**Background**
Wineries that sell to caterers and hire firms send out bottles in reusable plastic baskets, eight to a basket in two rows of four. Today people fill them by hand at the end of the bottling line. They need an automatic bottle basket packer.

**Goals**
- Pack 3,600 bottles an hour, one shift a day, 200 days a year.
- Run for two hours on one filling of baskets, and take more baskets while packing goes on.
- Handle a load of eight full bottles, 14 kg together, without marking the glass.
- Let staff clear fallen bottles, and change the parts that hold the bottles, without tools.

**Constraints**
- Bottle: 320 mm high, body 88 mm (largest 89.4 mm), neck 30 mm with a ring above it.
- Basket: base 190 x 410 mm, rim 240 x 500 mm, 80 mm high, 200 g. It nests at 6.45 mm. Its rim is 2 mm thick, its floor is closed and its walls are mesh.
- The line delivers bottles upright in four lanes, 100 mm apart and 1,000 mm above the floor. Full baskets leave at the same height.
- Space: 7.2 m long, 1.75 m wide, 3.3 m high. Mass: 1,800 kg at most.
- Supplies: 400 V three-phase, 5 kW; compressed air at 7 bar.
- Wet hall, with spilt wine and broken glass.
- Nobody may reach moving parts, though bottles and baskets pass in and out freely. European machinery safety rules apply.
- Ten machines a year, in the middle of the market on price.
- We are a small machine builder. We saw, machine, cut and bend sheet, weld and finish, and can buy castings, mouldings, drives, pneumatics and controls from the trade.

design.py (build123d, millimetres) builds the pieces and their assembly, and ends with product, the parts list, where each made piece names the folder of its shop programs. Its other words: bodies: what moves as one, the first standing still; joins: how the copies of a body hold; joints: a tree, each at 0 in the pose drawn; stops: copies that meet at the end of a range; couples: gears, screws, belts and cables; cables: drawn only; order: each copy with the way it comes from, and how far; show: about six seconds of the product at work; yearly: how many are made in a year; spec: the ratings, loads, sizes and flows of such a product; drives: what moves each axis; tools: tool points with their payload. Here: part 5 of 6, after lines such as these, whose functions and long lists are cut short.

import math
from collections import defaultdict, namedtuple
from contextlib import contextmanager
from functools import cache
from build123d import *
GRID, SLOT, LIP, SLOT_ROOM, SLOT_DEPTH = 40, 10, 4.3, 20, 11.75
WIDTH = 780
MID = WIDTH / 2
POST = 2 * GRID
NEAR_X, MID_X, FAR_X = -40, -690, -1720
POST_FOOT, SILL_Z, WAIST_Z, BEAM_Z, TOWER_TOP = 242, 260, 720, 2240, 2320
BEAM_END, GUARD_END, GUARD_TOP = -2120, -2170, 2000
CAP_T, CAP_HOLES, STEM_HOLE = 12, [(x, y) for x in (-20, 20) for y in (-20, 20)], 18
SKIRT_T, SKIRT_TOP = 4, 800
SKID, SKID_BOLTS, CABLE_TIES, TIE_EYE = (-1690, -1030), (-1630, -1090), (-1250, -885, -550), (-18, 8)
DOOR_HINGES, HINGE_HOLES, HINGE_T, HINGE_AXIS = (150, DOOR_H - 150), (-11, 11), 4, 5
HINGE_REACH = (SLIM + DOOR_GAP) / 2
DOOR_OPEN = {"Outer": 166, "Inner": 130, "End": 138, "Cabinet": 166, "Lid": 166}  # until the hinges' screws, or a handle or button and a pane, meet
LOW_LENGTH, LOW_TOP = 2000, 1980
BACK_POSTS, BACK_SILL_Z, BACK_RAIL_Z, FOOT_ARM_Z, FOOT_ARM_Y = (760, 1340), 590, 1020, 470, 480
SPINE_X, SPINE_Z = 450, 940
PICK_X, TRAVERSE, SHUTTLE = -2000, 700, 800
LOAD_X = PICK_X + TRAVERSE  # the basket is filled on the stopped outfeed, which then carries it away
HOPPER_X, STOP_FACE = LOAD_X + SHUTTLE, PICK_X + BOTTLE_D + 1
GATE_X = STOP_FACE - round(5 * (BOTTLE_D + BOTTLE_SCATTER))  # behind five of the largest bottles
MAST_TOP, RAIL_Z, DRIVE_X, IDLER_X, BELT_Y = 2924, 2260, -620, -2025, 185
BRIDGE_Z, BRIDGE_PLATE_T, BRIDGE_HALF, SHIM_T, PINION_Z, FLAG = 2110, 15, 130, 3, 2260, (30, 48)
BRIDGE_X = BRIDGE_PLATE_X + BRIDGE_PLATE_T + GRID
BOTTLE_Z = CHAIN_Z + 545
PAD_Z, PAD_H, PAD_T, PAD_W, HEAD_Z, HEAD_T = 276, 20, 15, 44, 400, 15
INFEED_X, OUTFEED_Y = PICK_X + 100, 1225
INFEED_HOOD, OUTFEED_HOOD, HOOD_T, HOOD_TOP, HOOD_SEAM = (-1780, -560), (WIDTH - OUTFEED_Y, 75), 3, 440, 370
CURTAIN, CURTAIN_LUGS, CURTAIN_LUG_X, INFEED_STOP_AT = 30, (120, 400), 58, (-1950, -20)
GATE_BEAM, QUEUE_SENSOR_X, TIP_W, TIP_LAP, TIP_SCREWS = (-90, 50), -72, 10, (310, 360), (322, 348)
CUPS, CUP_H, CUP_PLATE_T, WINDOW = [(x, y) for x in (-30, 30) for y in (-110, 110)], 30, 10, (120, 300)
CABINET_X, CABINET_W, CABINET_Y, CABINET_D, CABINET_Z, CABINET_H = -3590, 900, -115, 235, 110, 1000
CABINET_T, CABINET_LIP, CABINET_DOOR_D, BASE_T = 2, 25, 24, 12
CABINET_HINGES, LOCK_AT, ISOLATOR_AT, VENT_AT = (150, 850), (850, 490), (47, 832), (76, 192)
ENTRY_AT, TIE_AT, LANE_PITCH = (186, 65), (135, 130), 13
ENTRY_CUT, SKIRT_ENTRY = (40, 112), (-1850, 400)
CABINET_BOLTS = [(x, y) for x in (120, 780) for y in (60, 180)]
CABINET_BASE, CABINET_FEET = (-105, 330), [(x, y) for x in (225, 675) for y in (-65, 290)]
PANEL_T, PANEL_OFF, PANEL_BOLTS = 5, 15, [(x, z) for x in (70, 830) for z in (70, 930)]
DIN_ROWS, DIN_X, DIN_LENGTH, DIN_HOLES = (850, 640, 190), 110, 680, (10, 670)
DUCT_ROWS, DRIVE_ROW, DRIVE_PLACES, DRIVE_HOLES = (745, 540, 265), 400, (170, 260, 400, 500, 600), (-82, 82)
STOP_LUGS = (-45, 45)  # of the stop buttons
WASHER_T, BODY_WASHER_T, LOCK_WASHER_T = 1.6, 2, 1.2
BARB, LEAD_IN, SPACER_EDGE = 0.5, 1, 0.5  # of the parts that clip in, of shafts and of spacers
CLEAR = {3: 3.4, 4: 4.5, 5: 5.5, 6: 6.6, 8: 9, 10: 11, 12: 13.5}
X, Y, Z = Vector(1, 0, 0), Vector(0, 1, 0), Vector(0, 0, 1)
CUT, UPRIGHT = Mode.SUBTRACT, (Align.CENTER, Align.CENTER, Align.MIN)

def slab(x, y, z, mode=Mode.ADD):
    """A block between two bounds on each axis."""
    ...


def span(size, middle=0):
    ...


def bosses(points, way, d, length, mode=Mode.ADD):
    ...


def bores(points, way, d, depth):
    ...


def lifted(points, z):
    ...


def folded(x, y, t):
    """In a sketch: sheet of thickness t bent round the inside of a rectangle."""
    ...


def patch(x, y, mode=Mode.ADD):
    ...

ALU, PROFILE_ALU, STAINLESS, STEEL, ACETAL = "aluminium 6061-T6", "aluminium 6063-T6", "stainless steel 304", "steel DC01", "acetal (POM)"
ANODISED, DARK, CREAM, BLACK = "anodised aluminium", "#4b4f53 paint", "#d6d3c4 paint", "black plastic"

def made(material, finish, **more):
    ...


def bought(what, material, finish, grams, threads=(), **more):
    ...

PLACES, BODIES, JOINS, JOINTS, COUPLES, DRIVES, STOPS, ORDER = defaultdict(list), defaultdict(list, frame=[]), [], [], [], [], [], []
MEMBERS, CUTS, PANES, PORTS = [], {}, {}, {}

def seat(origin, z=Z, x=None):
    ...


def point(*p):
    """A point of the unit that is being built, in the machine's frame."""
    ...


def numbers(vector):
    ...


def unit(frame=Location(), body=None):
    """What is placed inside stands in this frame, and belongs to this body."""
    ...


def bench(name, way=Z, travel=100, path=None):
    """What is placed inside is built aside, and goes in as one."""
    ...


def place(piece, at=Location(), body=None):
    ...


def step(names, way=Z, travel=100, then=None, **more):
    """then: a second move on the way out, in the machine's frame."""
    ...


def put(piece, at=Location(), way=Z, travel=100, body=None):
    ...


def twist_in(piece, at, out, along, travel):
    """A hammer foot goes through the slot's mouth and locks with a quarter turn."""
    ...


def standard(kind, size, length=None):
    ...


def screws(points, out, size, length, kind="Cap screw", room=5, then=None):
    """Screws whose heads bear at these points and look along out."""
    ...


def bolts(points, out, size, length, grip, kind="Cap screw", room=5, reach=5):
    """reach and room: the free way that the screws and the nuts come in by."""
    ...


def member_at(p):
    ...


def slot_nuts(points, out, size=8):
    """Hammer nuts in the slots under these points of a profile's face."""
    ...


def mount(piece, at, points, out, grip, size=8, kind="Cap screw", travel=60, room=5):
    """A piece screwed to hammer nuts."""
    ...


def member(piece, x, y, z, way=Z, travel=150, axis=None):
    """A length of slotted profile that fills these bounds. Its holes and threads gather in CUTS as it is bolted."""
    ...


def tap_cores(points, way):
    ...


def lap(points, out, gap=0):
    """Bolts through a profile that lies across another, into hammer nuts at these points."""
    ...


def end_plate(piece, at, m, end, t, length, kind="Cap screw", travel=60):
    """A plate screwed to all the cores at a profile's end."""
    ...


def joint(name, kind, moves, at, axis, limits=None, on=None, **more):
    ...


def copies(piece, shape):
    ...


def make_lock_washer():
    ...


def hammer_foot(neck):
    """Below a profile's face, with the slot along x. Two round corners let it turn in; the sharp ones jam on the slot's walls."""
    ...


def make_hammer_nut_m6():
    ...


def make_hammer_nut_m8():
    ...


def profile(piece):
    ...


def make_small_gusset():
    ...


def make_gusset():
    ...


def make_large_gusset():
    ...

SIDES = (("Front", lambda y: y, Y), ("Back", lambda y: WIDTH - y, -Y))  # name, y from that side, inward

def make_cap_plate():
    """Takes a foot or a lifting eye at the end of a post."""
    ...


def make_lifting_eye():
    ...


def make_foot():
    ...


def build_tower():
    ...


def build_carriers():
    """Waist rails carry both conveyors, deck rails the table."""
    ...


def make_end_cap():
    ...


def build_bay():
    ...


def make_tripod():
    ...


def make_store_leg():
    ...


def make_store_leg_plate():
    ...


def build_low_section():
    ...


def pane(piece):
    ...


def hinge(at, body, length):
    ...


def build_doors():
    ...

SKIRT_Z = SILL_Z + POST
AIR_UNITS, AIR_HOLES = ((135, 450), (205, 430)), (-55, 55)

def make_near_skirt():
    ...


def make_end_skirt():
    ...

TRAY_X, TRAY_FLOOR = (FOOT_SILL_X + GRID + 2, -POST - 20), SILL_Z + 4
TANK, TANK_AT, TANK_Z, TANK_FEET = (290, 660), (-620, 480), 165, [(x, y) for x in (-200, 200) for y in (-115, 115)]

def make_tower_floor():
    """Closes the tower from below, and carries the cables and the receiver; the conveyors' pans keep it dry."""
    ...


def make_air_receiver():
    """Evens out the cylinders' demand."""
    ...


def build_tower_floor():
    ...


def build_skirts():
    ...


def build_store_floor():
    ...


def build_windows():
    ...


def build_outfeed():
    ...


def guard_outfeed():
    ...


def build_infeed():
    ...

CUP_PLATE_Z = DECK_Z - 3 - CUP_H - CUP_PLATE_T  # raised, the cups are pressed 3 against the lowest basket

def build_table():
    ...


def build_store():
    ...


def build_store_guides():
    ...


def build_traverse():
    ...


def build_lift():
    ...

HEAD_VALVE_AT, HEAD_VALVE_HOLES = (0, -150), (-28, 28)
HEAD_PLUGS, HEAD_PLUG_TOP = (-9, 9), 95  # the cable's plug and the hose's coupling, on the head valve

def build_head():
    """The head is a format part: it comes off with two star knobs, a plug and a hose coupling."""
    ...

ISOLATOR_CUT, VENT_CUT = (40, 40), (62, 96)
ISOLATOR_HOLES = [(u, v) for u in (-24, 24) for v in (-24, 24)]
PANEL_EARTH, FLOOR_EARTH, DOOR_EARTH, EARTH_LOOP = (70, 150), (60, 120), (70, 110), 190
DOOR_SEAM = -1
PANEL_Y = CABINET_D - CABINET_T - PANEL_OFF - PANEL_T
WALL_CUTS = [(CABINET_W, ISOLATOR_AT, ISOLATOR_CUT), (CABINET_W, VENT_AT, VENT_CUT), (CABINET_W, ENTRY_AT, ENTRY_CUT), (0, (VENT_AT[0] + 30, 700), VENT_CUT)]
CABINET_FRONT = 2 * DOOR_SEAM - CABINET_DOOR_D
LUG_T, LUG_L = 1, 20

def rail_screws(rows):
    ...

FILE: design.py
DRIVE_SCREWS = [(x, DRIVE_ROW + z) for x in DRIVE_PLACES for z in DRIVE_HOLES]


@made("galvanised steel DX51D", "zinc steel")
def make_mounting_plate():
    with BuildPart() as panel:
        slab((40, CABINET_W - 40), (PANEL_Y, PANEL_Y + PANEL_T), (40, CABINET_H - 40))
        bores([(x, PANEL_Y, z) for x, z in PANEL_BOLTS], Y, CLEAR[8], PANEL_T)
        bores([(x, PANEL_Y, z) for x, z in rail_screws(DIN_ROWS + DUCT_ROWS) + DRIVE_SCREWS + [PANEL_EARTH]], Y, 5, PANEL_T)
    return panel.part


# Switchgear stands on the mounting plate, z = 0, with y upward
@bought("top-hat rail EN 60715, 35 x 7.5", "galvanised steel DX51D", "zinc steel", 230)
def make_din_rail():
    with BuildPart() as rail:
        slab((0, DIN_LENGTH), span(27), (0, 7.5))
        slab((0, DIN_LENGTH), span(35), (6.5, 7.5))
        slab((0, DIN_LENGTH), span(25), (1, 7.5), CUT)
        bores([(x, 0, 0) for x in DIN_HOLES], Z, CLEAR[5], 1)
    return rail.part


@bought("slotted wiring duct 40 x 60", "PVC", "#8b8f92 plastic", 260)
def make_wiring_duct():
    with BuildPart() as duct:
        slab((0, DIN_LENGTH), span(40), (0, 60))
        slab((0, DIN_LENGTH), span(36), (2, 60), CUT)
        with Locations((DIN_LENGTH / 2, 0, 12)), GridLocations(40, 0, 16, 1):
            Box(14, 40, 48, align=UPRIGHT, mode=CUT)
        bores([(x, 0, 0) for x in DIN_HOLES], Z, CLEAR[5], 2)
    return duct.part


def din_device(width, height, depth, poles):
    with BuildPart() as device:
        slab(span(width), span(height), (2, depth - 18))
        slab(span(width), span(45), (2, depth))
        slab(span(width), span(35), (6.5, 7.5), CUT)
        slab(span(width), span(35 - 2 * BARB), (0, 7.5), CUT)  # hook and latch
        bores([((k + 0.5 - poles / 2) * width / poles, y, depth - 18) for k in range(poles) for y in span(height - 14)], -Z, 5, 6)
    return device.part


def switchgear(what, grams, finish="#d9dad6 plastic"):
    return bought(what + ", clipped on a top-hat rail", "PC V0", finish, grams)


@switchgear("circuit breaker 400 V 3-pole C16", 380)
def make_main_breaker():
    return din_device(54, 86, 76, 3)


@switchgear("circuit breaker 400 V 3-pole C6", 380)
def make_drive_breaker():
    return din_device(54, 86, 76, 3)


@switchgear("contactor 400 V 18 A, coil 24 V, with mirror contact", 490, "#55595c plastic")
def make_contactor():
    return din_device(45, 78, 95, 4)


@switchgear("configurable safety relay 24 V: two-channel inputs, muting, guard locking, instant and delayed outputs", 210, "#e0b81e plastic")
def make_safety_relay():
    return din_device(22.5, 100, 115, 3)


@switchgear("power supply 400 V to 24 V 10 A 240 W", 1000, "aluminium")
def make_power_supply():
    return din_device(62, 124, 125, 4)


@switchgear("electronic circuit protector 24 V, eight channels, set to 2 A each", 200, "#55595c plastic")
def make_circuit_protector():
    return din_device(45, 90, 115, 4)


@switchgear("PLC 24 V with fieldbus and two motion axes", 450, "#55595c plastic")
def make_plc():
    return din_device(130, 100, 82, 8)


@switchgear("PLC module 24 V, 16 inputs and 16 outputs", 310, "#55595c plastic")
def make_io_module():
    return din_device(70, 100, 82, 6)


@switchgear("terminal strip 400 V 24 A with earth terminals", 900, "#9b9d9a plastic")
def make_terminal_strip():
    return din_device(560, 64, 58, 20)


def motor_drive(width, depth):
    with BuildPart() as drive:
        slab(span(width), span(180), (0, 4))
        slab(span(width), span(144), (4, depth))
        with Locations((0, 0, 8)), GridLocations(10, 0, 5, 1):
            Box(6, 144, 30, align=UPRIGHT, mode=CUT)  # cooling fins
        slab(span(width - 24), (15, 55), (depth, depth + 3))
        bores([(0, y, 0) for y in DRIVE_HOLES], Z, CLEAR[5], 4)
    return drive.part


@bought("servo drive 400 V 750 W, 9 A peak, with safe torque off, braking resistor and a 24 V brake output", "PC V0", "#33363a plastic", 1700)
def make_servo_drive():
    return motor_drive(60, 165)


@bought("frequency inverter 400 V 0.37 kW with safe torque off", "PC V0", "#33363a plastic", 1100)
def make_inverter():
    return motor_drive(72, 135)


def barbs(width, length, wall):
    """Behind a wall whose outer face is z = 0."""
    with BuildSketch(Plane.XZ) as section:
        Polygon(*((side * x, z) for side in (-1, 1) for x, z in ((width / 2 + BARB, -wall), (width / 2 - 0.5, -wall - 4))[::side]), align=None)
    extrude(section.sketch, amount=length / 2, both=True)


def wall_unit(cut, rim, proud, deep, wall=CABINET_T):
    """Clips into a cut-out in the wall z = 0, from outside."""
    slab(span(cut[0] + 2 * rim), span(cut[1] + 2 * rim), (0, proud))
    slab(span(cut[0] - 0.2), span(cut[1] - 0.2), (-deep, 0))
    barbs(cut[0], cut[1] / 2, wall)


@bought("lockable main switch 400 V 25 A, 3-pole, for four screws on a 48 square", "PC V0", BLACK, 230)
def make_isolator():
    with BuildPart() as switch:
        slab(span(66), span(66), (0, 10))
        slab(span(ISOLATOR_CUT[0] - 1), span(ISOLATOR_CUT[1] - 1), (-55, 0))
        bores(lifted(ISOLATOR_HOLES, 0), Z, CLEAR[4], 10)
        bosses([(0, 0, 10)], Z, 54, 10)
        slab(span(12), span(56), (20, 36))
    return switch.part


def louvred(deep):
    with BuildPart() as vent:
        wall_unit(VENT_CUT, 7, 8, deep)
        with Locations((0, 0, -deep)), GridLocations(0, 11, 1, 8):
            Box(VENT_CUT[0] - 10, 3, deep + 8, align=UPRIGHT, mode=CUT)
    return vent.part


@bought("filter fan 24 V 4 W, clipped in the wall", "ABS V0", BLACK, 260)
def make_filter_fan():
    return louvred(45)


@bought("outlet filter, clipped in the wall", "ABS V0", BLACK, 90)
def make_outlet_filter():
    return louvred(14)


def entry_frame(wall):
    """Its grommets, which fill the opening round the cables, are left out."""
    with BuildPart() as entry:
        wall_unit(ENTRY_CUT, 7, 14, wall + 4, wall)
        slab(span(ENTRY_CUT[0] - 4), span(ENTRY_CUT[1] - 4), (-wall - 4, 14), CUT)
    return entry.part


ENTRY = "cable entry frame with grommets and strain relief, to clip in a wall of"


@bought(f"{ENTRY} {CABINET_T}", "PA6-GF30", BLACK, 90)
def make_cable_entry():
    return entry_frame(CABINET_T)


@bought(f"{ENTRY} {SKIRT_T}", "PA6-GF30", BLACK, 90)
def make_skirt_entry():
    return entry_frame(SKIRT_T)


CHANNEL_T, TROUGH_X, TROUGH_L, TROUGH_W, TROUGH_H, TROUGH_SCREWS = 2, -2420, 450, 100, 70, (60, 250)
TIE_Z = CABINET_Z + TIE_AT[1]


def channel(length, width, height):
    with BuildSketch(Plane.YZ) as section:
        folded((0, width), (0, 2 * height), CHANNEL_T)
        patch((0, width), (0, height), Mode.INTERSECT)
    extrude(section.sketch, amount=length)


@made(STAINLESS, "stainless steel")
def make_cable_trough():
    with BuildPart() as trough:
        channel(TROUGH_L, TROUGH_W, TROUGH_H)
        bores([(x, TROUGH_W, 18) for x in TROUGH_SCREWS], -Y, CLEAR[6], CHANNEL_T)
        bores([(x, 0, 18) for x in TROUGH_SCREWS], Y, 12, CHANNEL_T)  # for the driver
    return trough.part


ROWS = [[("Main breaker", 175), ("Drive breaker", 240), ("Drive breaker", 300), ("Contactor", 400), ("Contactor", 455), ("Safety relay", 520), ("Power supply", 640), ("Circuit protector", 720)],
        [("Plc", 240), ("Io module", 350), ("Io module", 430)], [("Terminal strip", 450)]]
CABINET = Pos(CABINET_X, CABINET_Y, CABINET_Z)


def on_panel(x, z):
    return seat((x, PANEL_Y, z), -Y, X)


def back_hinges(sheet, side):
    bars = [place("Hinge backing", (CABINET_T, DOOR_SEAM + side * HINGE_REACH, z)) for z in CABINET_HINGES]
    JOINS.extend([bar, sheet, "weld"] for bar in step(bars, X, 40))


def build_cabinet():
    laps = [(x, GRID / 2, SILL_Z) for x in (GUARD_END + 80, GUARD_END + 180)]
    slot_nuts(laps, -Z)
    tie = member("Cabinet tie", (CABINET_X + CABINET_W, GUARD_END + 220), (0, GRID), span(GRID, TIE_Z), -Z)
    lap(laps, -Z)
    mount("Cable trough", Pos(TROUGH_X, -TROUGH_W, TIE_Z - 18), [(TROUGH_X + x, 0, TIE_Z) for x in TROUGH_SCREWS], -Y, CHANNEL_T, 6, "Button screw")
    with unit(CABINET):
        with bench("cabinet", -Y, 500):
            with bench("cabinet shell"):
                body = put("Cabinet body")
                back_hinges(body, 1)
                JOINS.extend([[put("Cabinet floor", way=-Z), body, "weld"], [put("Cabinet roof", (0, 0, CABINET_H - CABINET_T)), body, "weld"]])
                JOINS.extend([lip, body, "weld"] for lip in step([place("Cabinet lip", (0, 0, z)) for z in (CABINET_T, CABINET_H - CABINET_LIP)], -Y))
                JOINS.append([put("Earth stud", (*FLOOR_EARTH, CABINET_T)), "Cabinet floor-1", "weld"])
            put("Cabinet base", way=-Z)
            bolts(lifted(CABINET_BOLTS, CABINET_T), Z, 8, 25, CABINET_T + BASE_T, reach=CABINET_LIP + 10)
            for x, y in CABINET_FEET:
                with bench(f"cabinet foot {x} {y}", -Z, 30):
                    put("Cabinet foot", (x, y, -CABINET_Z))
                    put(standard("Nut", 12), seat((x, y, -BASE_T), -Z), Z, 40)
            step([place("Panel spacer", seat((x, PANEL_Y + PANEL_T, z), Y)) for x, z in PANEL_BOLTS], -Y, 40)
            with bench("switchgear", -Y, 300):
                put("Mounting plate")
                rails = step([place("Din rail", on_panel(DIN_X, z)) for z in DIN_ROWS], -Y)
                step([place("Wiring duct", on_panel(DIN_X, z)) for z in DUCT_ROWS], -Y)
                for rows, t in ((DIN_ROWS, 1), (DUCT_ROWS, 2)):
                    screws([(x, PANEL_Y - t, z) for x, z in rail_screws(rows)], -Y, 5, 8, "Button screw", 70)
                for rail, z, row in zip(rails, DIN_ROWS, ROWS):
                    JOINS.extend([device, rail, "snap"] for device in step([place(piece, on_panel(x, z)) for piece, x in row], -Y))
                step([place("Servo drive" if k < 2 else "Inverter", on_panel(x, DRIVE_ROW)) for k, x in enumerate(DRIVE_PLACES)], -Y)
                screws([(x, PANEL_Y - 4, z) for x, z in DRIVE_SCREWS], -Y, 5, 10, "Button screw")
                with unit(on_panel(*PANEL_EARTH)):
                    put("Earth lug")
                    screws([(0, 0, LUG_T)], Z, 5, 8, "Button screw")
            bolts([(x, PANEL_Y, z) for x, z in PANEL_BOLTS], -Y, 8, 30, CABINET_D - PANEL_Y)
        end = Vector(CABINET_W, *TIE_AT)
        tap_cores([point(end)], X)
        put("Body washer", seat(end - X * CABINET_T, -X), -X, 20)
        screws([end - X * (CABINET_T + BODY_WASHER_T)], -X, 8, 25, room=120)
        with unit(seat((CABINET_W, *ISOLATOR_AT), X, Y)):
            put("Isolator", travel=70)
            bolts(lifted(ISOLATOR_HOLES, 10), Z, 4, 16, 10 + CABINET_T, "Button screw", 60)
        for piece, (x, (y, z), _) in zip(("Filter fan", "Cable entry", "Outlet filter"), WALL_CUTS[1:]):
            out = X if x else -X
            JOINS.append([put(piece, seat((x, y, z), out, Y), out, 70), body, "snap"])
        JOINS.append([put("Door seal", way=-Y), body, "glue"])
        lock_at = Vector(LOCK_AT[0], CABINET_FRONT, LOCK_AT[1])
        with unit(body="cabinet door"), bench("cabinet door", -Y, 200):
            pan = put("Cabinet door")
            back_hinges(pan, -1)
            JOINS.append([put("Earth stud", seat((DOOR_EARTH[0], CABINET_FRONT + CABINET_T, DOOR_EARTH[1]), Y), Y), pan, "weld"])
            JOINS.append([lock := put("Lock body", lock_at, -Y), pan, "snap"])
            cam = put("Lock cam", lock_at, Y, body="cabinet lock")
        for z in CABINET_HINGES:
            hinge(Pos(0, DOOR_SEAM, z) * Rot(0, 0, -90), "cabinet door", 10)
        joint("cabinet door", "hinge", "cabinet door", (-HINGE_AXIS, DOOR_SEAM, CABINET_HINGES[0]), -Z, (0, DOOR_OPEN["Cabinet"]), holds_by="hand")
        joint("cabinet lock", "hinge", "cabinet lock", lock_at, -Y, on="cabinet door", holds_by=[cam, lock])


# ---------------------------------------------------------------- air, operator's panel and cable ways
@bought("filter-regulator G1/2 with gauge", "aluminium A380", "#26282a paint", 900)
def make_air_regulator():
    """On the wall z = 0, with y upward."""
    with BuildPart() as regulator:
        slab(span(30), span(130), (0, 3))
        slab(span(66), span(56), (3, 66))
        bosses([(0, -28, 40)], -Y, 44, 18)
        bosses([(0, 28, 40)], Y, 36, 18)
        bosses([(0, 0, 66)], Z, 42, 16)
        bores([(0, y, 0) for y in AIR_HOLES], Z, CLEAR[5], 3)
    return regulator.part


@bought("lockable, venting shut-off valve G1/2", "aluminium A380", "#1d5fb0 paint", 450)
def make_air_valve():
    with BuildPart() as valve:
        slab(span(30), span(130), (0, 3))
        slab(span(44), span(84), (3, 56))
        bosses([(0, 0, 56)], Z, 36, 14)
        bores([(0, y, 0) for y in AIR_HOLES], Z, CLEAR[5], 3)
    return valve.part


VALVE_PLATE_T, VALVE_AT, VALVE_HOLES = 8, (MID - 92, SPINE_Z + 15), (-55, 55)


@made("mild steel S235", DARK)
def make_valve_plate():
    with BuildPart() as plate:
        slab((MID - 140, MID + GRID), (SPINE_Z - 50, SPINE_Z + POST), (0, VALVE_PLATE_T))
        bores([(MID + y, SPINE_Z + GRID + z, 0) for y, z in CAP_HOLES], Z, CLEAR[8], VALVE_PLATE_T)
        bores([(VALVE_AT[0], VALVE_AT[1] + z, 0) for z in VALVE_HOLES], Z, 5, VALVE_PLATE_T)
    return plate.part


@bought("valve terminal 24 V 12 W: soft-start dump valve, pressure switch, nine bistable 5/2 valves, a vacuum ejector and 24 fieldbus inputs", "aluminium A380", "aluminium", 2300)
def make_valve_terminal():
    with BuildPart() as terminal:
        slab(span(30), span(124), (0, 4))
        slab(span(90), span(96), (4, 34))
        with Locations((0, 0, 34)), GridLocations(44, 16, 2, 6):
            Box(42, 14, 30, align=UPRIGHT)
        bores([(0, y, 0) for y in VALVE_HOLES], Z, CLEAR[5], 4)
    return terminal.part


SENSOR_BOX_AT, SENSOR_BOXES = (FAR_X - GRID, WIDTH - 1.5 * GRID), (1550, 1685, 1820)
SENSOR_SOCKETS, SENSOR_BOX_HOLES = (-30, -10, 10, 30), (-55, 55)


@bought("fieldbus input box 24 V with four M12 sockets", "PBT-GF30", "#e0b81e plastic", 160)
def make_sensor_box():
    with BuildPart() as box:
        slab(span(30), span(124), (0, 3))
        slab(span(30), span(90), (0, 24))
        bosses([(0, y, 24) for y in SENSOR_SOCKETS], Z, 14, 10)
        bores([(0, y, 0) for y in SENSOR_BOX_HOLES], Z, CLEAR[5], 3)
    return box.part


PANEL_LUGS = (-105, 105)


@bought("touch panel 7 inch 24 V 12 W in its housing", ALU, DARK, 2800)
def make_touch_panel():
    with BuildPart() as panel:
        slab(span(36), span(234), (0, 5))
        slab((-230, 18), span(184), (0, 70))
        slab((-200, -12), span(124), (68, 70), CUT)
        bores([(0, y, 0) for y in PANEL_LUGS], Z, CLEAR[8], 5)
    return panel.part


@bought("emergency stop button 24 V, two break contacts, in its box", "PC V0", "#c0281e plastic", 220)
def make_stop_button():
    with BuildPart() as button:
        slab(span(20), span(106), (0, 3))
        slab(span(36), span(70), (0, 45))
        bosses([(0, 0, 45)], Z, 22, 12)
        bosses([(0, 0, 57)], Z, 40, 10)
        bores([(0, y, 0) for y in STOP_LUGS], Z, CLEAR[5], 3)
    return button.part


TRAY_Z, TRAY_PITCH, TRAY_TABS = 1200, 92, (120, 740)


@bought("wire mesh cable tray 60 x 50", STAINLESS, "stainless steel", 550)
def make_wire_tray():
    """On the face x = 0, open toward +x."""
    with BuildPart() as tray:
        with BuildLine() as hoop:
            FilletPolyline((50, -17, 0), (4, -17, 0), (4, 39, 0), (50, 39, 0), radius=8)
        with BuildSketch(Plane((50, -17, 0), z_dir=X)) as wire:
            Circle(2)
        one = sweep(wire.sketch, hoop.line, mode=Mode.PRIVATE)
        with Locations(*((0, 0, 8 + k * TRAY_PITCH) for k in range(9))):
            add(one)
        bosses([(46, -14, 0), (46, 36, 0), (6.5, -10, 0), (6.5, 22, 0)], Z, 4, LOW_TOP - TRAY_Z)
        for z in TRAY_TABS:
            slab((0, 6), (-13, 25), span(24, z))
        bores([(0, 0, z) for z in TRAY_TABS], X, CLEAR[6], 6)
    return tray.part


DUCT_X, DUCT_Z, DUCT_W, DUCT_H = 880, 1720, 100, 60
DUCT_SCREWS = (BACK_POSTS[1] - 20, LOW_LENGTH + 60)


@made(STAINLESS, "stainless steel")
def make_back_duct():
    with BuildPart() as duct:
        channel(LOW_LENGTH + POST - DUCT_X, DUCT_W, DUCT_H)
        bores([(x - DUCT_X, y, 0) for x in DUCT_SCREWS for y in (25, 75)], Z, CLEAR[6], CHANNEL_T)
    return duct.part


@bought("cable tie with a twist-in base that clamps in a 10 mm slot", "PA6-GF30", BLACK, 4)
def make_cable_tie():
    with BuildPart() as tie:
        slab(span(14), span(12), (0, 4))
        slab(span(5), (TIE_EYE[0], GRID), (0, 1.5))
        bosses([(-2.5, *TIE_EYE)], X, 15, 5)
        bores([(-2.5, *TIE_EYE)], X, 12.2, 5)
        hammer_foot(LIP)
    return tie.part


LOOP_LANES, LOOP_OFF, LOOP_CLAMP_X, LOOP_CLAMP_Y = (12, 24, 36, 48), 12, LOAD_X - 150, 240


@bought("split strain relief for four leads of 7 to 10, with inserts", "PA6-GF30", BLACK, 30)
def make_loop_clamp():
    """Holds an end of the bridge's cable loop."""
    with BuildPart() as clamp:
        slab(span(20), (-8, LOOP_LANES[-1] + 8), (0, 2 * LOOP_OFF))
        bores([(-10, y, LOOP_OFF) for y in LOOP_LANES], X, 10.2, 20)
        bores([(0, 0, 0)], Z, CLEAR[5], 2 * LOOP_OFF)
    return clamp.part


def build_air():
    for piece, (y, z) in zip(("Air regulator", "Air valve"), AIR_UNITS):
        with unit(seat((-GRID, y, z), X, Y)):
            put(piece)
            bolts([(0, h, 3) for h in AIR_HOLES], Z, 5, 16, 3 + SKIRT_T)
    for z in SENSOR_BOXES:
        with unit(seat((*SENSOR_BOX_AT, z), -X, -Y)):
            mount("Sensor box", Location(), [(0, y, 0) for y in SENSOR_BOX_HOLES], Z, 3, 5, travel=30)
    spine = member_at(Vector(SPINE_X + 1, MID, SPINE_Z + 1))
    end_plate("Valve plate", seat((SPINE_X - VALVE_PLATE_T, 0, 0), X, Y), spine, -1, VALVE_PLATE_T, 25)
    with unit(seat((SPINE_X - VALVE_PLATE_T, *VALVE_AT), -X, -Y)):
        put("Valve terminal")
        screws([(0, y, 4) for y in VALVE_HOLES], Z, 5, 12)


FRAME_EARTH = Vector(GUARD_END + 130, POST, SILL_Z + GRID / 2)


def build_fittings():
    with unit(seat(FRAME_EARTH, Y, -X)):
        mount("Earth lug", Location(), [(0, 0, 0)], Z, LUG_T, 5, "Button screw", 30)
    with unit(seat((-GRID / 2, WIDTH, 1600), Y, -X)):
        mount("Touch panel", Location(), [(0, y, 0) for y in PANEL_LUGS], Z, 5)
    for at in (seat((-GRID / 2, WIDTH, 1300), Y, -X), seat((LOW_LENGTH + POST, WIDTH - GRID / 2, 1500), X, Y)):
        with unit(at):
            mount("Stop button", Location(), [(0, y, 0) for y in STOP_LUGS], Z, 3, 5)
    with unit(Pos(LOW_LENGTH + POST, GRID / 2, TRAY_Z)):
        mount("Wire tray", Location(), [(0, 0, z) for z in TRAY_TABS], X, 6, 6, "Button screw")
    for x in CABLE_TIES:
        JOINS.append([twist_in("Cable tie", Vector(x, 0, SILL_Z + GRID / 2), -Y, X, 15), "Front sill-1", "clamp"])
    for at, body in ((seat((LOOP_CLAMP_X, GRID / 2, BEAM_Z), -Z, -X), None), (seat((BRIDGE_X + GRID, LOOP_CLAMP_Y, BRIDGE_Z + 1.5 * GRID), X, -Y), "bridge")):
        with unit(at, body):
            mount("Loop clamp", Location(), [(0, 0, 0)], Z, 2 * LOOP_OFF, 5, travel=30)
    with unit(seat((DUCT_X, WIDTH, DUCT_Z + DUCT_W), Y, X)):
        mount("Back duct", Location(), [(x - DUCT_X, y, 0) for x in DUCT_SCREWS for y in (25, 75)], Z, CHANNEL_T, 6, "Button screw")


# ---------------------------------------------------------------- cables and hoses
CABLES = []
RUBBER, GREY, ORANGE, GREEN, BLUE = "black rubber", "#8d8d88 plastic", "#c96a1e plastic", "#3f7d4a plastic", "#2a62b8 plastic"
EARTH = "#9aa32a plastic"


def run(d, corners, body="frame", bend=0):
    """Points and directions along straight runs, with each corner rounded."""
    corners = [Vector(p) for p in corners]
    legs = [b - a for a, b in zip(corners, corners[1:])]
    ways = [v.normalized() for v in legs]
    turns = [0, *(math.tan(math.radians(a.get_angle(b)) / 2) for a, b in zip(ways, ways[1:])), 0]
    through = [(corners[0], ways[0])]
    for k in range(1, len(legs)):
        reach = turns[k] * min(bend or 5 * d, *(legs[i].length / (turns[i] + turns[i + 1] or 1) for i in (k - 1, k)))
        through += [(corners[k] - ways[k - 1] * reach, ways[k - 1]), (corners[k] + ways[k] * reach, ways[k])]
    through.append((corners[-1], ways[-1]))
    return [[body, numbers(p), numbers(way)] for k, (p, way) in enumerate(through) if not k or (p - through[k - 1][0]).length > 0.5]


def cable(d, finish, *runs):
    """Between two runs on different bodies it hangs free."""
    CABLES.append({"d": d, "finish": finish, "through": [p for r in runs for p in r]})


def lead(d, finish, corners, body="frame", bend=0):
    cable(d, finish, run(d, corners, body, bend))


def into(name, k=0, room=50):
    at, way = PORTS[name][k]
    return [at + way * room, at]


def shifted(corners, by):
    return [Vector(p) + Vector(by, by, by) for p in corners]


def from_terminals(lane):
    """Lanes lie two by seven in the entry frames."""
    row, column = divmod(lane, 2)
    x, y, z = CABINET_X + 340 + 60 * row - 25 * column, CABINET_Y + ENTRY_AT[0] + 16 * column - 8, CABINET_Z + ENTRY_AT[1] + LANE_PITCH * (row - 3)
    return [(x, y, CABINET_Z + DIN_ROWS[2] - 32), (x, y, z), (CABINET_X + CABINET_W + 75, y, z)]


def trunk(lane, depth=150):
    """From the terminals along the trough, over its end and through the skirt."""
    row, column = divmod(lane, 2)
    x, y, rise = SKIRT_ENTRY[0] + LANE_PITCH * (row - 3), LANE_PITCH * row - 90, 16 * column
    z = SKIRT_ENTRY[1] + rise - 8
    return [*from_terminals(lane), (TROUGH_X - 130, y, 165 + rise), (TROUGH_X - 50, y, 232 + rise), (TROUGH_X + 200, y, 232 + rise), (x - 150, y, 465 + rise), (x, -85, z), (x, depth, z)]


def riser(start, y, top):
    """Up the front far post."""
    x = FAR_X + GRID + 8
    return [(x + 50, start[1], start[2]), (x, y, 620), (x, y, top)]


def wire_supplies():
    tied = -TIE_EYE[1], SILL_Z + GRID / 2 + TIE_EYE[0]
    lead(12, RUBBER, [*from_terminals(13)[:2], (-1920, 79, 214), (-1760, -14, 214), (-1400, *tied), (-400, *tied), (30, -25, 260), (-190, -130, 260), (-190, -60, 600), (-92, -58, 760), (-92, -58, 2310), (-92, -330, 2340)], bend=110)
    lead(22, GREY, [(-120, -330, 2320), (-120, -75, 2300), (-120, -75, 470), (50, -55, 300), (13, AIR_UNITS[1][0], 275), (13, AIR_UNITS[1][0], 388)], bend=150)
    (y, z), (valve_y, _) = AIR_UNITS
    inlet, outlet = (Vector(TANK_AT[0] + TANK[1] / 2 + 15, TANK_AT[1] + side, TRAY_FLOOR + SKIRT_T + TANK_Z) for side in (-30, 30))
    lead(16, RUBBER, [(-10, valve_y - 22, z), (-10, y + 33, z)])
    lead(10, RUBBER, [(15, y - 33, z + 10), (15, 60, z + 10), (15, 60, 560), (9, 240, 620), (9, 240, 850), (-160, 240, 850), (-160, inlet.Y, inlet.Z), inlet])
    lead(10, RUBBER, [outlet, outlet + X * 110, (-165, 560, 830), (200, 560, 830), (423, 280, 850), (423, 280, VALVE_AT[1] - 48)])
    way = trunk(9, 205)
    lead(8, GREY, [*way, (-1700, 205, 285), (-130, 205, 285), (-130, 205, 830), (423, 320, 830), (423, 320, VALVE_AT[1] - 48)])

def wire_gantry():
    for lane, d, finish, y, k in ((0, 10, RUBBER, 10, 0), (1, 7, RUBBER, 20, 1)):
        way = trunk(lane, 110)
        top, socket = into("traverse", k)
        arch = [(-1500, -30 - y, 2170), (-1000, -110 - y, 2220), (socket.X - 170, socket.Y, socket.Z + 80), top + Z * 30, socket]
        lead(d, finish, [*way, *riser(way[-1], y, 2170), *arch], bend=60)
    # One loop follows the bridge, and a second the mast
    air = [(15, AIR_UNITS[0][0] - 33, AIR_UNITS[0][1] - 10), (15, 45, AIR_UNITS[0][1] - 10), (15, 45, 590), (9, 160, 660), (9, 160, 835), (-150, 160, 835), (-150, 160, 420), (-1500, 160, 420)]
    for k, (d, finish, way) in enumerate(((10, ORANGE, trunk(2, 125)), (7, GREEN, trunk(3, 125)), (7, GREY, trunk(4, 140)), (8, RUBBER, air))):
        y, z, shift = GRID / 2 + LOOP_LANES[k], BEAM_Z - LOOP_OFF, 12 * k
        fixed = run(d, [*way, *riser(way[-1], y, z), (LOAD_X - 80, y, z), (LOAD_X - 80, y, 2160)])
        x, z = BRIDGE_X + GRID + LOOP_OFF, BRIDGE_Z + 1.5 * GRID - LOOP_LANES[k]
        along = [(x, 145 + shift, 2070), (x, 145 + shift, z), (x, 310 + shift, z), (x, 310 + shift, 2400)]
        if k < 2:
            top, socket = into("lift", k)
            cable(d, finish, fixed, run(d, [*along, (socket.X, socket.Y, 2400), socket], "bridge"))
        else:
            x, y, z = PICK_X - 30 + shift - 24, MID + GRID + 6, BOTTLE_Z + HEAD_Z + HEAD_T
            over = [*along[:3], (*along[2][:2], 2430), (along[2][0], 538, 2430), (along[2][0], 538, 2290), (x, 538, 2290), (x, 538, 2360)]
            down = [(x, y, 2640), (x, y, z + 90), (PICK_X - 85, y, z + 90), (PICK_X - 85, MID - 150, z + 140 + shift), (PICK_X + HEAD_PLUGS[k - 2], MID - 150, z + 120 + shift), (PICK_X + HEAD_PLUGS[k - 2], MID - 150, z + HEAD_PLUG_TOP)]
            cable(d, finish, fixed, run(d, over, "bridge"), run(d, down, "mast"))
    z = BOTTLE_Z + HEAD_Z + HEAD_T
    for name, side, turn_y in (("leading jaw", 1, MID - 92), ("trailing jaw", -1, MID + 105)):
        for k, (d, finish, at, way) in enumerate(air_lines(name, 4)):
            y, out = MID + HEAD_VALVE_AT[1] + 8 * (k - 1), PICK_X + side * (104 - 6 * k)
            lead(d, finish, [(PICK_X + side * 35, y, z + 12), (out, y, z + 12), (out, turn_y - side * 7 * k, z + 12), (out, turn_y - side * 7 * k, at.Z), (at.X, turn_y - side * 7 * k, at.Z), at], "mast")


def air_lines(name, d):
    """A cylinder's two hoses, and between them the cable of its reed switches."""
    (one, way), (other, _) = PORTS[name]
    return [(d, BLUE, one, way), (3, RUBBER, one + (other - one) * 0.35 - way * 12, way), (d, RUBBER, other, way)]


BLADES, KNIVES = ([f"{side.lower()} {kind}" for side, _, _ in SIDES] for kind in ("blade", "knife"))


def wire_cylinders():
    face = SPINE_X - VALVE_PLATE_T - 64
    ways = {"gate": (0, [(250, 270, 840), (-1050, 270, 840), (-1050, 270, 680), (-2110, 270, 680), (-2110, 60, 680), (-2110, 60, 1407), (-2110, 155, 1407), (-2231, 155, 1407)]),
            "front clamp": (1, [(250, 270, 865), (-1090, 270, 865), (-1090, 315, 865), (-1090, 315, 650), (-1630, 315, 650), (-1630, 315, 1062)]),
            "back clamp": (2, [(250, 270, 886), (-1000, 270, 886), (-1000, 620, 886), (-1000, 620, 650), (-1630, 620, 650), (-1630, 620, 1062), (-1630, 672, 1062)]),
            "separator": (3, [(280, 270, 963), (280, 490, 820), (-500, 490, 820)]),
            "shuttle": (4, [(335, 270, 979), (335, 270, 1105)]),
            "front knife": (3, [(135, 320, 963), (135, 98, 963), (135, 98, 1095), (-635, 98, 1095)]),
            "front blade": (4, [(170, 320, 979), (170, 98, 979), (170, 98, 1125), (-370, 98, 1125)]),
            "back knife": (5, [(200, 270, 995), (200, 682, 995), (200, 682, 1095), (-370, 682, 1095)]),
            "back blade": (5, [(230, 320, 995), (230, 682, 995), (230, 682, 1125), (-635, 682, 1125)])}
    for name, (valve, way) in ways.items():
        z = VALVE_AT[1] + 16 * valve - 40
        for k, (d, finish, at, out) in enumerate(air_lines(name, 6)):
            corners, near = shifted(way, 8 * (k - 1)), at + out * (66 if name in KNIVES + BLADES else 32)
            if name == "gate":
                corners.append((corners[-1].X, at.Y, at.Z))
            elif name == "shuttle":
                corners += [(at.X, near.Y, corners[-1].Z), near]
            else:
                corners.append(near)
            start = [(face, corners[0].Y, z)] + [(face - 50, corners[0].Y, z)] * (valve < 3)
            lead(d, finish, [*start, corners[0] if valve < 3 else (corners[0].X, corners[0].Y, z), *corners[1:], at])
    cups = [Vector(HOPPER_X + x, MID + y, CUP_PLATE_Z) for x, y in CUPS]
    z = VALVE_AT[1] + 40
    cable(6, BLUE, run(6, [(face, 262, z), (300, 262, z), (100, 230, 972), (-300, 230, 972), (-300, 230, 935)]), run(6, [cups[2] - Z * 20, cups[2]], "separator"))
    for a, b in ((2, 0), (0, 1), (1, 3)):
        lead(4, BLUE, [cups[a], cups[a] - Z * 15, cups[b] - Z * 15, cups[b]], "separator")


def through_back(lane):
    way = trunk(lane, WIDTH - 62)
    x, y, z = way[-1]
    high = SKIRT_Z + SKIRT_TOP - z
    return [*way, (x, y, high), (x, WIDTH + 65, high)]


def wire_motors():
    way = trunk(5, 165)
    lead(9, GREY, [*way, (-2110, 165, 450), (-2110, 715, 450), (-2110, 715, 950), *into("infeed", room=68)])
    lead(9, GREY, [*through_back(6), (LOAD_X - 192, OUTFEED_Y - 190, 780), *into("outfeed", room=48)])
    # The store's cables hang in loops under the upper guide, which is set in height
    way = trunk(7, 180)
    lead(9, RUBBER, [*way, (-1700, 180, 285), (-200, 180, 285), (-95, 60, 500), (-95, 60, 1500), (-95, 95, 1600), (-95, 95, 1750), *guide_loops(0), (1985, 100, 1500), (1985, 100, 1270), (1860, 100, 1370), (1300, 100, 1370), (1300, 100, 918), *into("store", room=110)], bend=90)


def guide_loops(shift):
    corners = [(560, 95, 1750), (640, 95, 1660), (1000, 60, 1670), (1000, 45, 1600), (740, 45, 1600), (740, 75, 1676), (1490, 75, 1676), (1490, 45, 1590), (1340, 45, 1590), (1340, 60, 1668), (1800, 60, 1668)]
    return [Vector(p) + Y * shift for p in corners]


def wire_controls():
    for lane, d, end in ((10, 8, [(60, WIDTH + 32, 740), (60, WIDTH + 32, 1508)]), (11, 6, [(-75, WIDTH + 22, 725), (-75, WIDTH + 22, 1300), (-38, WIDTH + 22, 1300)])):
        lead(d, GREY, [*through_back(lane), *end])
    # The tower's door switches, the infeed's lid and its stop button lie in one safety loop; the store door's and the end stop button's cores run with it
    switches = [at.position + Vector(0, 20, -45) for at in PLACES["Door switch"][1:5]]
    way = trunk(12, 120)
    x = FAR_X + GRID + 20
    lead(5, RUBBER, [*way, (x + 50, 120, way[-1][2]), (x, 12, 620), (x, 12, 1850), (switches[0].X, -50, switches[0].Z), switches[0]])
    for a, b in zip(switches, switches[1:]):
        lead(5, RUBBER, [a + Z * 32, a + Vector(0, 30, 32), b + Y * 30, b])
    last, store_switch = switches[-1] + Z * 32, PLACES["Door switch"][5].position + Vector(-20, 0, -45)
    lead(6, RUBBER, [last, last + Y * 130, (-95, 40, 1860), (-95, 105, 1765), *guide_loops(-9), (1975, 110, 1560), (1960, 110, store_switch.Z), store_switch], bend=70)
    tray = LOW_LENGTH + POST + 20
    top = store_switch + Z * 32
    lead(7, RUBBER, [top, top - X * 75, (top.X - 75, 92, LOW_TOP - 6), (tray + 10, 130, LOW_TOP - 6), (tray + 10, 30, LOW_TOP - 12), (tray, 30, 1880), (tray, 45, 1150), (tray + 3, 70, 780), (tray + 3, WIDTH - 20, 780), (tray + 3, WIDTH - 20, 1465)])
    first = switches[0] - Z * 30
    lead(5, RUBBER, [first, first + Y * 70, (-2100, first.Y + 70, first.Z), (-2100, 177, first.Z), (-2100, 177, 1331), *into("infeed lid")])
    mouth = INFEED_X + INFEED_HOOD[0] - 30
    top, button = into("infeed stop")
    lead(5, RUBBER, [*into("infeed lid", 1)[::-1], (mouth, 177, 1331), (mouth, button.Y, 1331), (mouth, button.Y, top.Z + 30), top + Z * 30, button])
    # Light curtain, from the stop button on the back
    top, receiver = into("Curtain receiver")
    lead(5, RUBBER, [(-GRID / 2, WIDTH + 22, 1335), (-GRID / 2, WIDTH + 22, top.Z), (top.X, WIDTH + 22, top.Z), top, receiver])
    lead(4, RUBBER, [receiver + Y * 8, top + Y * 8, *into("Curtain sender")])
    for k, (at, _) in enumerate(PORTS["muting"]):
        socket = receiver - Vector(0, CURTAIN / 2, 30 + 15 * k)
        lead(4, RUBBER, [at, (at.X, at.Y, socket.Z), socket])
    # Sensors
    way = trunk(8, WIDTH - 130)
    (x, y), (z, lanes_z, queue_z) = SENSOR_BOX_AT, SENSOR_BOXES
    lead(8, GREY, [*way, (x - 14, y, 560), (x - 14, y, z - 45)])
    for below, above in zip(SENSOR_BOXES, SENSOR_BOXES[1:]):
        lead(6, GREY, [(x - 16, y, below + 45), (x - 16, y, above - 45)])
    over = lambda at, k: [at, at + X * 30, (at.X + 30, at.Y, TOWER_TOP + 20), (at.X + 30, WIDTH + 8, TOWER_TOP + 20), *([(at.X + 30, WIDTH + 8, RAIL_Z), (-1822, WIDTH + 8, RAIL_Z)] if k else []), (-1813 - 9 * k, WIDTH + 8, 2050), (-1813 - 9 * k, y + 8, 2050)]
    ways = [[*into("outfeed full", room=35)[::-1], (-1668, 680, 1133), (-1840, 680, 1133), (-1840, y, 1300)], over(PORTS["load end"][0][0], 1), over(PORTS["pick end"][0][0], 0)]
    for way, h in zip(ways, SENSOR_SOCKETS):
        last = Vector(way[-1])
        lead(4, RUBBER, [*way, (last.X, last.Y, z + h), (x - 34, y, z + h)])
    for k, h in enumerate(SENSOR_SOCKETS):
        top, at = into(f"lane {k}", room=45 - 5 * k)
        lead(4, RUBBER, [at, top, (top.X, y - 8 - 5 * k, top.Z), (top.X, y - 8 - 5 * k, lanes_z + h), (x - 60, y, lanes_z + h), (x - 34, y, lanes_z + h)])
        out, at = into(f"queue {k}", room=20)
        level, side, up = at.Z - 5 * k, GATE_X + QUEUE_SENSOR_X - 18, -1880 - 5 * k
        lead(4, RUBBER, [at, out, (side, out.Y + 20, level), (side, 615, level), (-2140, 615, level), (-2140, y, level), (up, y, level), (up, y, queue_z + h), (x - 34, y, queue_z + h)])
    front = VALVE_AT[0] - 45
    for k, way in enumerate(([*into("stack", room=45)[::-1], (-549, 70, 1012), (-140, 70, 1012), (-140, 95, 1350)], [*into("store low", room=30)[::-1]])):
        loop = [(40, 95 + 6 * k, 1350 + 9 * k), (230, 100 + 6 * k, 1195 + 14 * k), (390, 100 + 6 * k, 1195 + 14 * k), (480, 100 + 6 * k, 1370), (560, 100 + 6 * k, 1290), (423, 100 + 6 * k, 985 - 15 * k), (423, front, 985 - 15 * k)]
        lead(5, RUBBER, [*way, *loop], bend=130)
    top, socket = into("basket present", room=25)
    lead(4, RUBBER, [socket, top, (-1612, MID, top.Z), (-1612, MID, 690), (-1030, MID, 690), (-1030, 140, 690), (-1030, 140, 890), (423, 140, 890), (423, 200, 930), (423, front, 930)])


def wire_cabinet():
    """Through the ducts, from the lower face of one device to the upper face of another below it, or to the lower face of one in its own row."""
    def slot(x):
        return round((x - 30) / 40) * 40 + 30

    def inside(corners):
        return [CABINET.position + Vector(p) for p in corners]

    heights = {"Main breaker": 86, "Drive breaker": 86, "Contactor": 78, "Safety relay": 100, "Power supply": 124, "Circuit protector": 90, "Plc": 100, "Io module": 100, "Terminal strip": 64}
    ends = [[(slot(x), z, heights[piece] / 2) for piece, x in row] for row, z in zip(ROWS, DIN_ROWS)]
    (main, servo_breaker, inverter_breaker, first, second, relay, supply, protector), (plc, *modules), _ = ends
    drives = [(slot(x), DRIVE_ROW, 72) for x in DRIVE_PLACES]
    strip = lambda x: (x, DIN_ROWS[2], 22.5)
    mains = [(main, first), (first, second), (second, servo_breaker), (second, inverter_breaker), (main, supply), *(((servo_breaker, inverter_breaker)[k > 1], drive) for k, drive in enumerate(drives))]
    motors = [(drive, strip(max(drive[0], 190))) for drive in drives]
    control = [(supply, protector), (protector, plc), (protector, relay), (protector, drives[0]), (protector, drives[1]), (protector, strip(550))]  # 24 V
    safety = [(relay, first), (relay, second), (relay, strip(710)), (relay, plc), *((relay, drive) for drive in drives)]  # coils, field, status, safe torque off
    fieldbus = [*zip([plc, *drives], drives), (plc, strip(310)), *zip([plc, *modules], modules), *((module, strip(670 - 40 * k)) for k, module in enumerate(modules))]
    for k, ((x, z, half), (to_x, to_z, to_half)) in enumerate(mains + motors + control + safety + fieldbus):
        ducts = [h for h in DUCT_ROWS if to_z < h < z] or [max(h for h in DUCT_ROWS if h < z)]
        side = 710 if len(ducts) > 2 else 670
        way = [(x, z - half), (x, ducts[0]), *([(side, ducts[0]), (side, ducts[-1])] if len(ducts) > 1 else []), (to_x, ducts[-1]), (to_x, to_z + (to_half if to_z < z else -to_half))]
        way = [p for i, p in enumerate(way) if not i or p != way[i - 1]]
        lead(4, RUBBER if k < len(mains + motors) else GREY, inside([(u, PANEL_Y - 42 - 4 * (k % 4), v) for u, v in way]))
    y, z = ISOLATOR_AT
    lead(8, RUBBER, inside([(730, PANEL_Y - 30, DIN_ROWS[2]), (795, PANEL_Y - 30, DIN_ROWS[2]), (795, y, 330), (795, y, z - 80), (865, y, z - 80), (865, y, z - 20)]))
    lead(8, RUBBER, inside([(865, y, z + 20), (865, y, 945), (175, PANEL_Y - 30, 945), (175, PANEL_Y - 30, DIN_ROWS[0] + 43)]))
    lead(4, RUBBER, inside([(CABINET_W - 45, VENT_AT[0] + 28, VENT_AT[1]), (790, VENT_AT[0] + 28, VENT_AT[1]), (790, PANEL_Y - 15, VENT_AT[1] - 15), (730, PANEL_Y - 15, VENT_AT[1] - 15)]))
    # Earth: from the terminals to a stud or lug of its own on the mounting plate, the floor and the frame, and from the floor to the door
    x, z = PANEL_EARTH
    lead(4, EARTH, inside([(170, PANEL_Y - 20, DIN_ROWS[2]), (135, PANEL_Y - 20, DIN_ROWS[2]), (135, PANEL_Y - 3, z), (x + LUG_L, PANEL_Y - 3, z)]))
    x, y = FLOOR_EARTH
    lead(4, EARTH, inside([(190, PANEL_Y - 20, DIN_ROWS[2] - 32), (190, PANEL_Y - 20, 60), (x + 30, y, 60), (x + 30, y, 8), (x + 5, y, 8)]))
    inner = CABINET_FRONT + CABINET_T + 16
    cable(4, EARTH, run(4, inside([(x, y, 18), (x, y, EARTH_LOOP), (x, 70, EARTH_LOOP)])), run(4, inside([(DOOR_EARTH[0], inner + 20, DOOR_EARTH[1]), (DOOR_EARTH[0], inner, DOOR_EARTH[1])]), "cabinet door"))
    y, z = ENTRY_AT[0], ENTRY_AT[1] + 49
    way = inside([(725, y, DIN_ROWS[2] - 32), (725, y, z), (CABINET_W + 100, y, z)])
    lead(5, EARTH, [*way, FRAME_EARTH + Vector(-160, 20, -60), FRAME_EARTH + Vector(-65, 20, -60), FRAME_EARTH + Vector(-65, 3, 0), FRAME_EARTH + Vector(-LUG_L, 3, 0)])


# ---------------------------------------------------------------- the machine, in the order of its assembly
build_tower()
build_tower_floor()
build_carriers()
build_bay()
build_low_section()
build_skirts()
build_outfeed()
build_table()
build_store()
build_store_guides()
build_infeed()
build_traverse()
build_lift()
build_head()
build_cabinet()
build_air()
build_store_floor()
build_windows()
guard_outfeed()
build_fittings()
build_doors()
wire_supplies()
wire_cabinet()
wire_gantry()
wire_motors()
wire_cylinders()
wire_controls()


# ---------------------------------------------------------------- cutting list of profiles and panes
@made(PROFILE_ALU, ANODISED)
def make_front_near_post():
    return profile("Front near post")


@made(PROFILE_ALU, ANODISED)
def make_front_sill():
    return profile("Front sill")


@made(PROFILE_ALU, ANODISED)
def make_front_mid_post():
    return profile("Front mid post")


@made(PROFILE_ALU, ANODISED)
def make_front_far_post():
    return profile("Front far post")


@made(PROFILE_ALU, ANODISED)
def make_front_guard_post():
    return profile("Front guard post")


@made(PROFILE_ALU, ANODISED)
def make_front_top_beam():
    return profile("Front top beam")


@made(PROFILE_ALU, ANODISED)
def make_guard_rail():
    return profile("Guard rail")


@made(PROFILE_ALU, ANODISED)
def make_cross_member():
    return profile("Cross member")


@made(PROFILE_ALU, ANODISED)
def make_foot_sill():
    return profile("Foot sill")


@made(PROFILE_ALU, ANODISED)
def make_guard_cross_rail():
    return profile("Guard cross rail")


@made(PROFILE_ALU, ANODISED)
def make_back_near_post():
    return profile("Back near post")


@made(PROFILE_ALU, ANODISED)
def make_back_sill():
    return profile("Back sill")


@made(PROFILE_ALU, ANODISED)
def make_back_mid_post():
    return profile("Back mid post")


@made(PROFILE_ALU, ANODISED)
def make_back_far_post():
    return profile("Back far post")


@made(PROFILE_ALU, ANODISED)
def make_back_guard_post():
    return profile("Back guard post")


@made(PROFILE_ALU, ANODISED)
def make_back_top_beam():
    return profile("Back top beam")


@made(PROFILE_ALU, ANODISED)
def make_front_waist_rail():
    return profile("Front waist rail")


@made(PROFILE_ALU, ANODISED)
def make_front_deck_rail():
    return profile("Front deck rail")


@made(PROFILE_ALU, ANODISED)
def make_deck_prop():
    return profile("Deck prop")


@made(PROFILE_ALU, ANODISED)
def make_back_waist_rail():
    return profile("Back waist rail")


@made(PROFILE_ALU, ANODISED)
def make_back_deck_rail():
    return profile("Back deck rail")


@made(PROFILE_ALU, ANODISED)
def make_bearer():
    return profile("Bearer")


@made(PROFILE_ALU, ANODISED)
def make_bay_corner_arm():
    return profile("Bay corner arm")


@made(PROFILE_ALU, ANODISED)
def make_bay_near_post():
    return profile("Bay near post")


@made(PROFILE_ALU, ANODISED)
def make_bay_head_arm():
    return profile("Bay head arm")


@made(PROFILE_ALU, ANODISED)
def make_bay_far_post():
    return profile("Bay far post")


@made(PROFILE_ALU, ANODISED)
def make_bay_low_arm():
    return profile("Bay low arm")


@made(PROFILE_ALU, ANODISED)
def make_bay_top_arm():
    return profile("Bay top arm")


@made(PROFILE_ALU, ANODISED)
def make_bay_bottom_rail():
    return profile("Bay bottom rail")


@made(PROFILE_ALU, ANODISED)
def make_bay_top_rail():
    return profile("Bay top rail")


@made(PROFILE_ALU, ANODISED)
def make_low_bottom_rail():
    return profile("Low bottom rail")


@made(PROFILE_ALU, ANODISED)
def make_low_mid_rail():
    return profile("Low mid rail")


@made(PROFILE_ALU, ANODISED)
def make_low_top_rail():
    return profile("Low top rail")


@made(PROFILE_ALU, ANODISED)
def make_back_top_rail():
    return profile("Back top rail")


@made(PROFILE_ALU, ANODISED)
def make_back_rail():
    return profile("Back rail")


@made(PROFILE_ALU, ANODISED)
def make_window_mullion():
    return profile("Window mullion")


@made(PROFILE_ALU, ANODISED)
def make_first_back_post():
    return profile("First back post")


@made(PROFILE_ALU, ANODISED)
def make_foot_arm():
    return profile("Foot arm")


@made(PROFILE_ALU, ANODISED)
def make_low_back_sill():
    return profile("Low back sill")


@made(PROFILE_ALU, ANODISED)
def make_second_back_post():
    return profile("Second back post")


@made(PROFILE_ALU, ANODISED)
def make_front_end_post():
    return profile("Front end post")


@made(PROFILE_ALU, ANODISED)
def make_back_end_post():
    return profile("Back end post")


@made(PROFILE_ALU, ANODISED)
def make_end_top_rail():
    return profile("End top rail")


@made(PROFILE_ALU, ANODISED)
def make_spine_cross_member():
    return profile("Spine cross member")


@made(PROFILE_ALU, ANODISED)
def make_spine_arm():
    return profile("Spine arm")


@made(PROFILE_ALU, ANODISED)
def make_spine():
    return profile("Spine")


@made(PROFILE_ALU, ANODISED)
def make_front_store_rail():
    return profile("Front store rail")


@made(PROFILE_ALU, ANODISED)
def make_back_store_rail():
    return profile("Back store rail")


@made(PROFILE_ALU, ANODISED)
def make_guide_stub():
    return profile("Guide stub")


@made(PROFILE_ALU, ANODISED)
def make_guide_beam():
    return profile("Guide beam")


@made(PROFILE_ALU, ANODISED)
def make_bridge_beam():
    return profile("Bridge beam")


@made(PROFILE_ALU, ANODISED)
def make_mast():
    return profile("Mast")


@made(PROFILE_ALU, ANODISED)
def make_cabinet_tie():
    return profile("Cabinet tie")


@made(PROFILE_ALU, ANODISED)
def make_idler_cross_member():
    return profile("Idler cross member")


@made(PROFILE_ALU, ANODISED)
def make_sill_skid():
    return profile("Sill skid")


@made(PROFILE_ALU, ANODISED)
def make_clamp_post():
    return profile("Clamp post")


@made(PROFILE_ALU, ANODISED)
def make_end_sill():
    return profile("End sill")


@made("PC", "clear")
def make_lower_back_window():
    return pane("Lower back window")


@made("PC", "clear")
def make_upper_window():
    return pane("Upper window")


@made("PC", "clear")
def make_wide_lower_window():
    return pane("Wide lower window")


@made("PC", "clear")
def make_middle_lower_window():
    return pane("Middle lower window")


@made("PC", "clear")
def make_end_lower_window():
    return pane("End lower window")


@made("PC", "clear")
def make_far_bay_window():
    return pane("Far bay window")


@made("PC", "clear")
def make_bay_window():
    return pane("Bay window")


@made("PC", "clear")
def make_tunnel_window():
    return pane("Tunnel window")


@made("PC", "clear")
def make_first_back_window():
    return pane("First back window")


@made("PC", "clear")
def make_second_back_window():
    return pane("Second back window")


@made("PC", "clear")
def make_third_back_window():
    return pane("Third back window")


@made("PC", "clear")
def make_tunnel_side_pane():
    return pane("Tunnel side pane")


@made("PC", "clear")
def make_near_tower_pane():
    return pane("Near tower pane")


@made("PC", "clear")
def make_outfeed_tower_pane():
    return pane("Outfeed tower pane")


@made("PC", "clear")
def make_far_tower_pane():
    return pane("Far tower pane")


@made("PC", "clear")
def make_outer_door_pane():
    return pane("Outer door pane")


@made("PC", "clear")
def make_inner_door_pane():
    return pane("Inner door pane")


@made("PC", "clear")
def make_end_door_pane():
    return pane("End door pane")


if __name__ == "__main__":
    assembly = Compound(children=[
        *copies("Front near post", make_front_near_post()),  # Front near post
        *copies("Cap plate", make_cap_plate()),  # Cap plate
        *copies("Foot", make_foot()),  # Foot
        *copies("Front sill", make_front_sill()),  # Front sill
        *copies("Front mid post", make_front_mid_post()),  # Front mid post
        *copies("Front far post", make_front_far_post()),  # Front far post
        *copies("Front guard post", make_front_guard_post()),  # Front guard post
        *copies("Front top beam", make_front_top_beam()),  # Front top beam
        *copies("Guard rail", make_guard_rail()),  # Guard rail
        *copies("Lifting eye", make_lifting_eye()),  # Lifting eye
        *copies("Hammer nut m8", make_hammer_nut_m8()),  # Hammer nut m8
        *copies("Large gusset", make_large_gusset()),  # Large gusset
        *copies("Gusset", make_gusset()),  # Gusset
        *copies("Cross member", make_cross_member()),  # Cross member
        *copies("Idler cross member", make_idler_cross_member()),  # Idler cross member
        *copies("Foot sill", make_foot_sill()),  # Foot sill
        *copies("Guard cross rail", make_guard_cross_rail()),  # Guard cross rail
        *copies("Back near post", make_back_near_post()),  # Back near post
        *copies("Back sill", make_back_sill()),  # Back sill
        *copies("Back mid post", make_back_mid_post()),  # Back mid post
        *copies("Back far post", make_back_far_post()),  # Back far post
        *copies("Back guard post", make_back_guard_post()),  # Back guard post
        *copies("Back top beam", make_back_top_beam()),  # Back top beam
        *copies("Sill skid", make_sill_skid()),  # Sill skid
        *copies("Lock washer", make_lock_washer()),  # Lock washer
        *copies("Hammer nut m6", make_hammer_nut_m6()),  # Hammer nut m6
        *copies("Near skirt", make_near_skirt()),  # Near skirt
        *copies("Tower floor", make_tower_floor()),  # Tower floor
        *copies("Air receiver", make_air_receiver()),  # Air receiver
        *copies("Front waist rail", make_front_waist_rail()),  # Front waist rail
        *copies("Front deck rail", make_front_deck_rail()),  # Front deck rail
        *copies("Deck prop", make_deck_prop()),  # Deck prop
        *copies("Clamp post", make_clamp_post()),  # Clamp post
        *copies("Back waist rail", make_back_waist_rail()),  # Back waist rail
        *copies("Back deck rail", make_back_deck_rail()),  # Back deck rail
        *copies("Bearer", make_bearer()),  # Bearer
        *copies("Bay corner arm", make_bay_corner_arm()),  # Bay corner arm
        *copies("Bay near post", make_bay_near_post()),  # Bay near post
        *copies("Bay head arm", make_bay_head_arm()),  # Bay head arm
        *copies("End cap", make_end_cap()),  # End cap
        *copies("Bay far post", make_bay_far_post()),  # Bay far post
        *copies("Bay low arm", make_bay_low_arm()),  # Bay low arm
        *copies("Bay top arm", make_bay_top_arm()),  # Bay top arm
        *copies("Bay bottom rail", make_bay_bottom_rail()),  # Bay bottom rail
        *copies("Bay top rail", make_bay_top_rail()),  # Bay top rail
        *copies("Small gusset", make_small_gusset()),  # Small gusset
        *copies("Low bottom rail", make_low_bottom_rail()),  # Low bottom rail
        *copies("Low mid rail", make_low_mid_rail()),  # Low mid rail
        *copies("Low top rail", make_low_top_rail()),  # Low top rail
        *copies("Back top rail", make_back_top_rail()),  # Back top rail
        *copies("Back rail", make_back_rail()),  # Back rail
        *copies("Window mullion", make_window_mullion()),  # Window mullion
        *copies("First back post", make_first_back_post()),  # First back post
        *copies("Foot arm", make_foot_arm()),  # Foot arm
        *copies("Store leg", make_store_leg()),  # Store leg
        *copies("Store leg plate", make_store_leg_plate()),  # Store leg plate
        *copies("Tripod", make_tripod()),  # Tripod
        *copies("Low back sill", make_low_back_sill()),  # Low back sill
        *copies("Second back post", make_second_back_post()),  # Second back post
        *copies("Front end post", make_front_end_post()),  # Front end post
        *copies("Back end post", make_back_end_post()),  # Back end post
        *copies("End top rail", make_end_top_rail()),  # End top rail
        *copies("End sill", make_end_sill()),  # End sill
        *copies("Spine cross member", make_spine_cross_member()),  # Spine cross member
        *copies("Spine arm", make_spine_arm()),  # Spine arm
        *copies("Spine", make_spine()),  # Spine
        *copies("End skirt", make_end_skirt()),  # End skirt
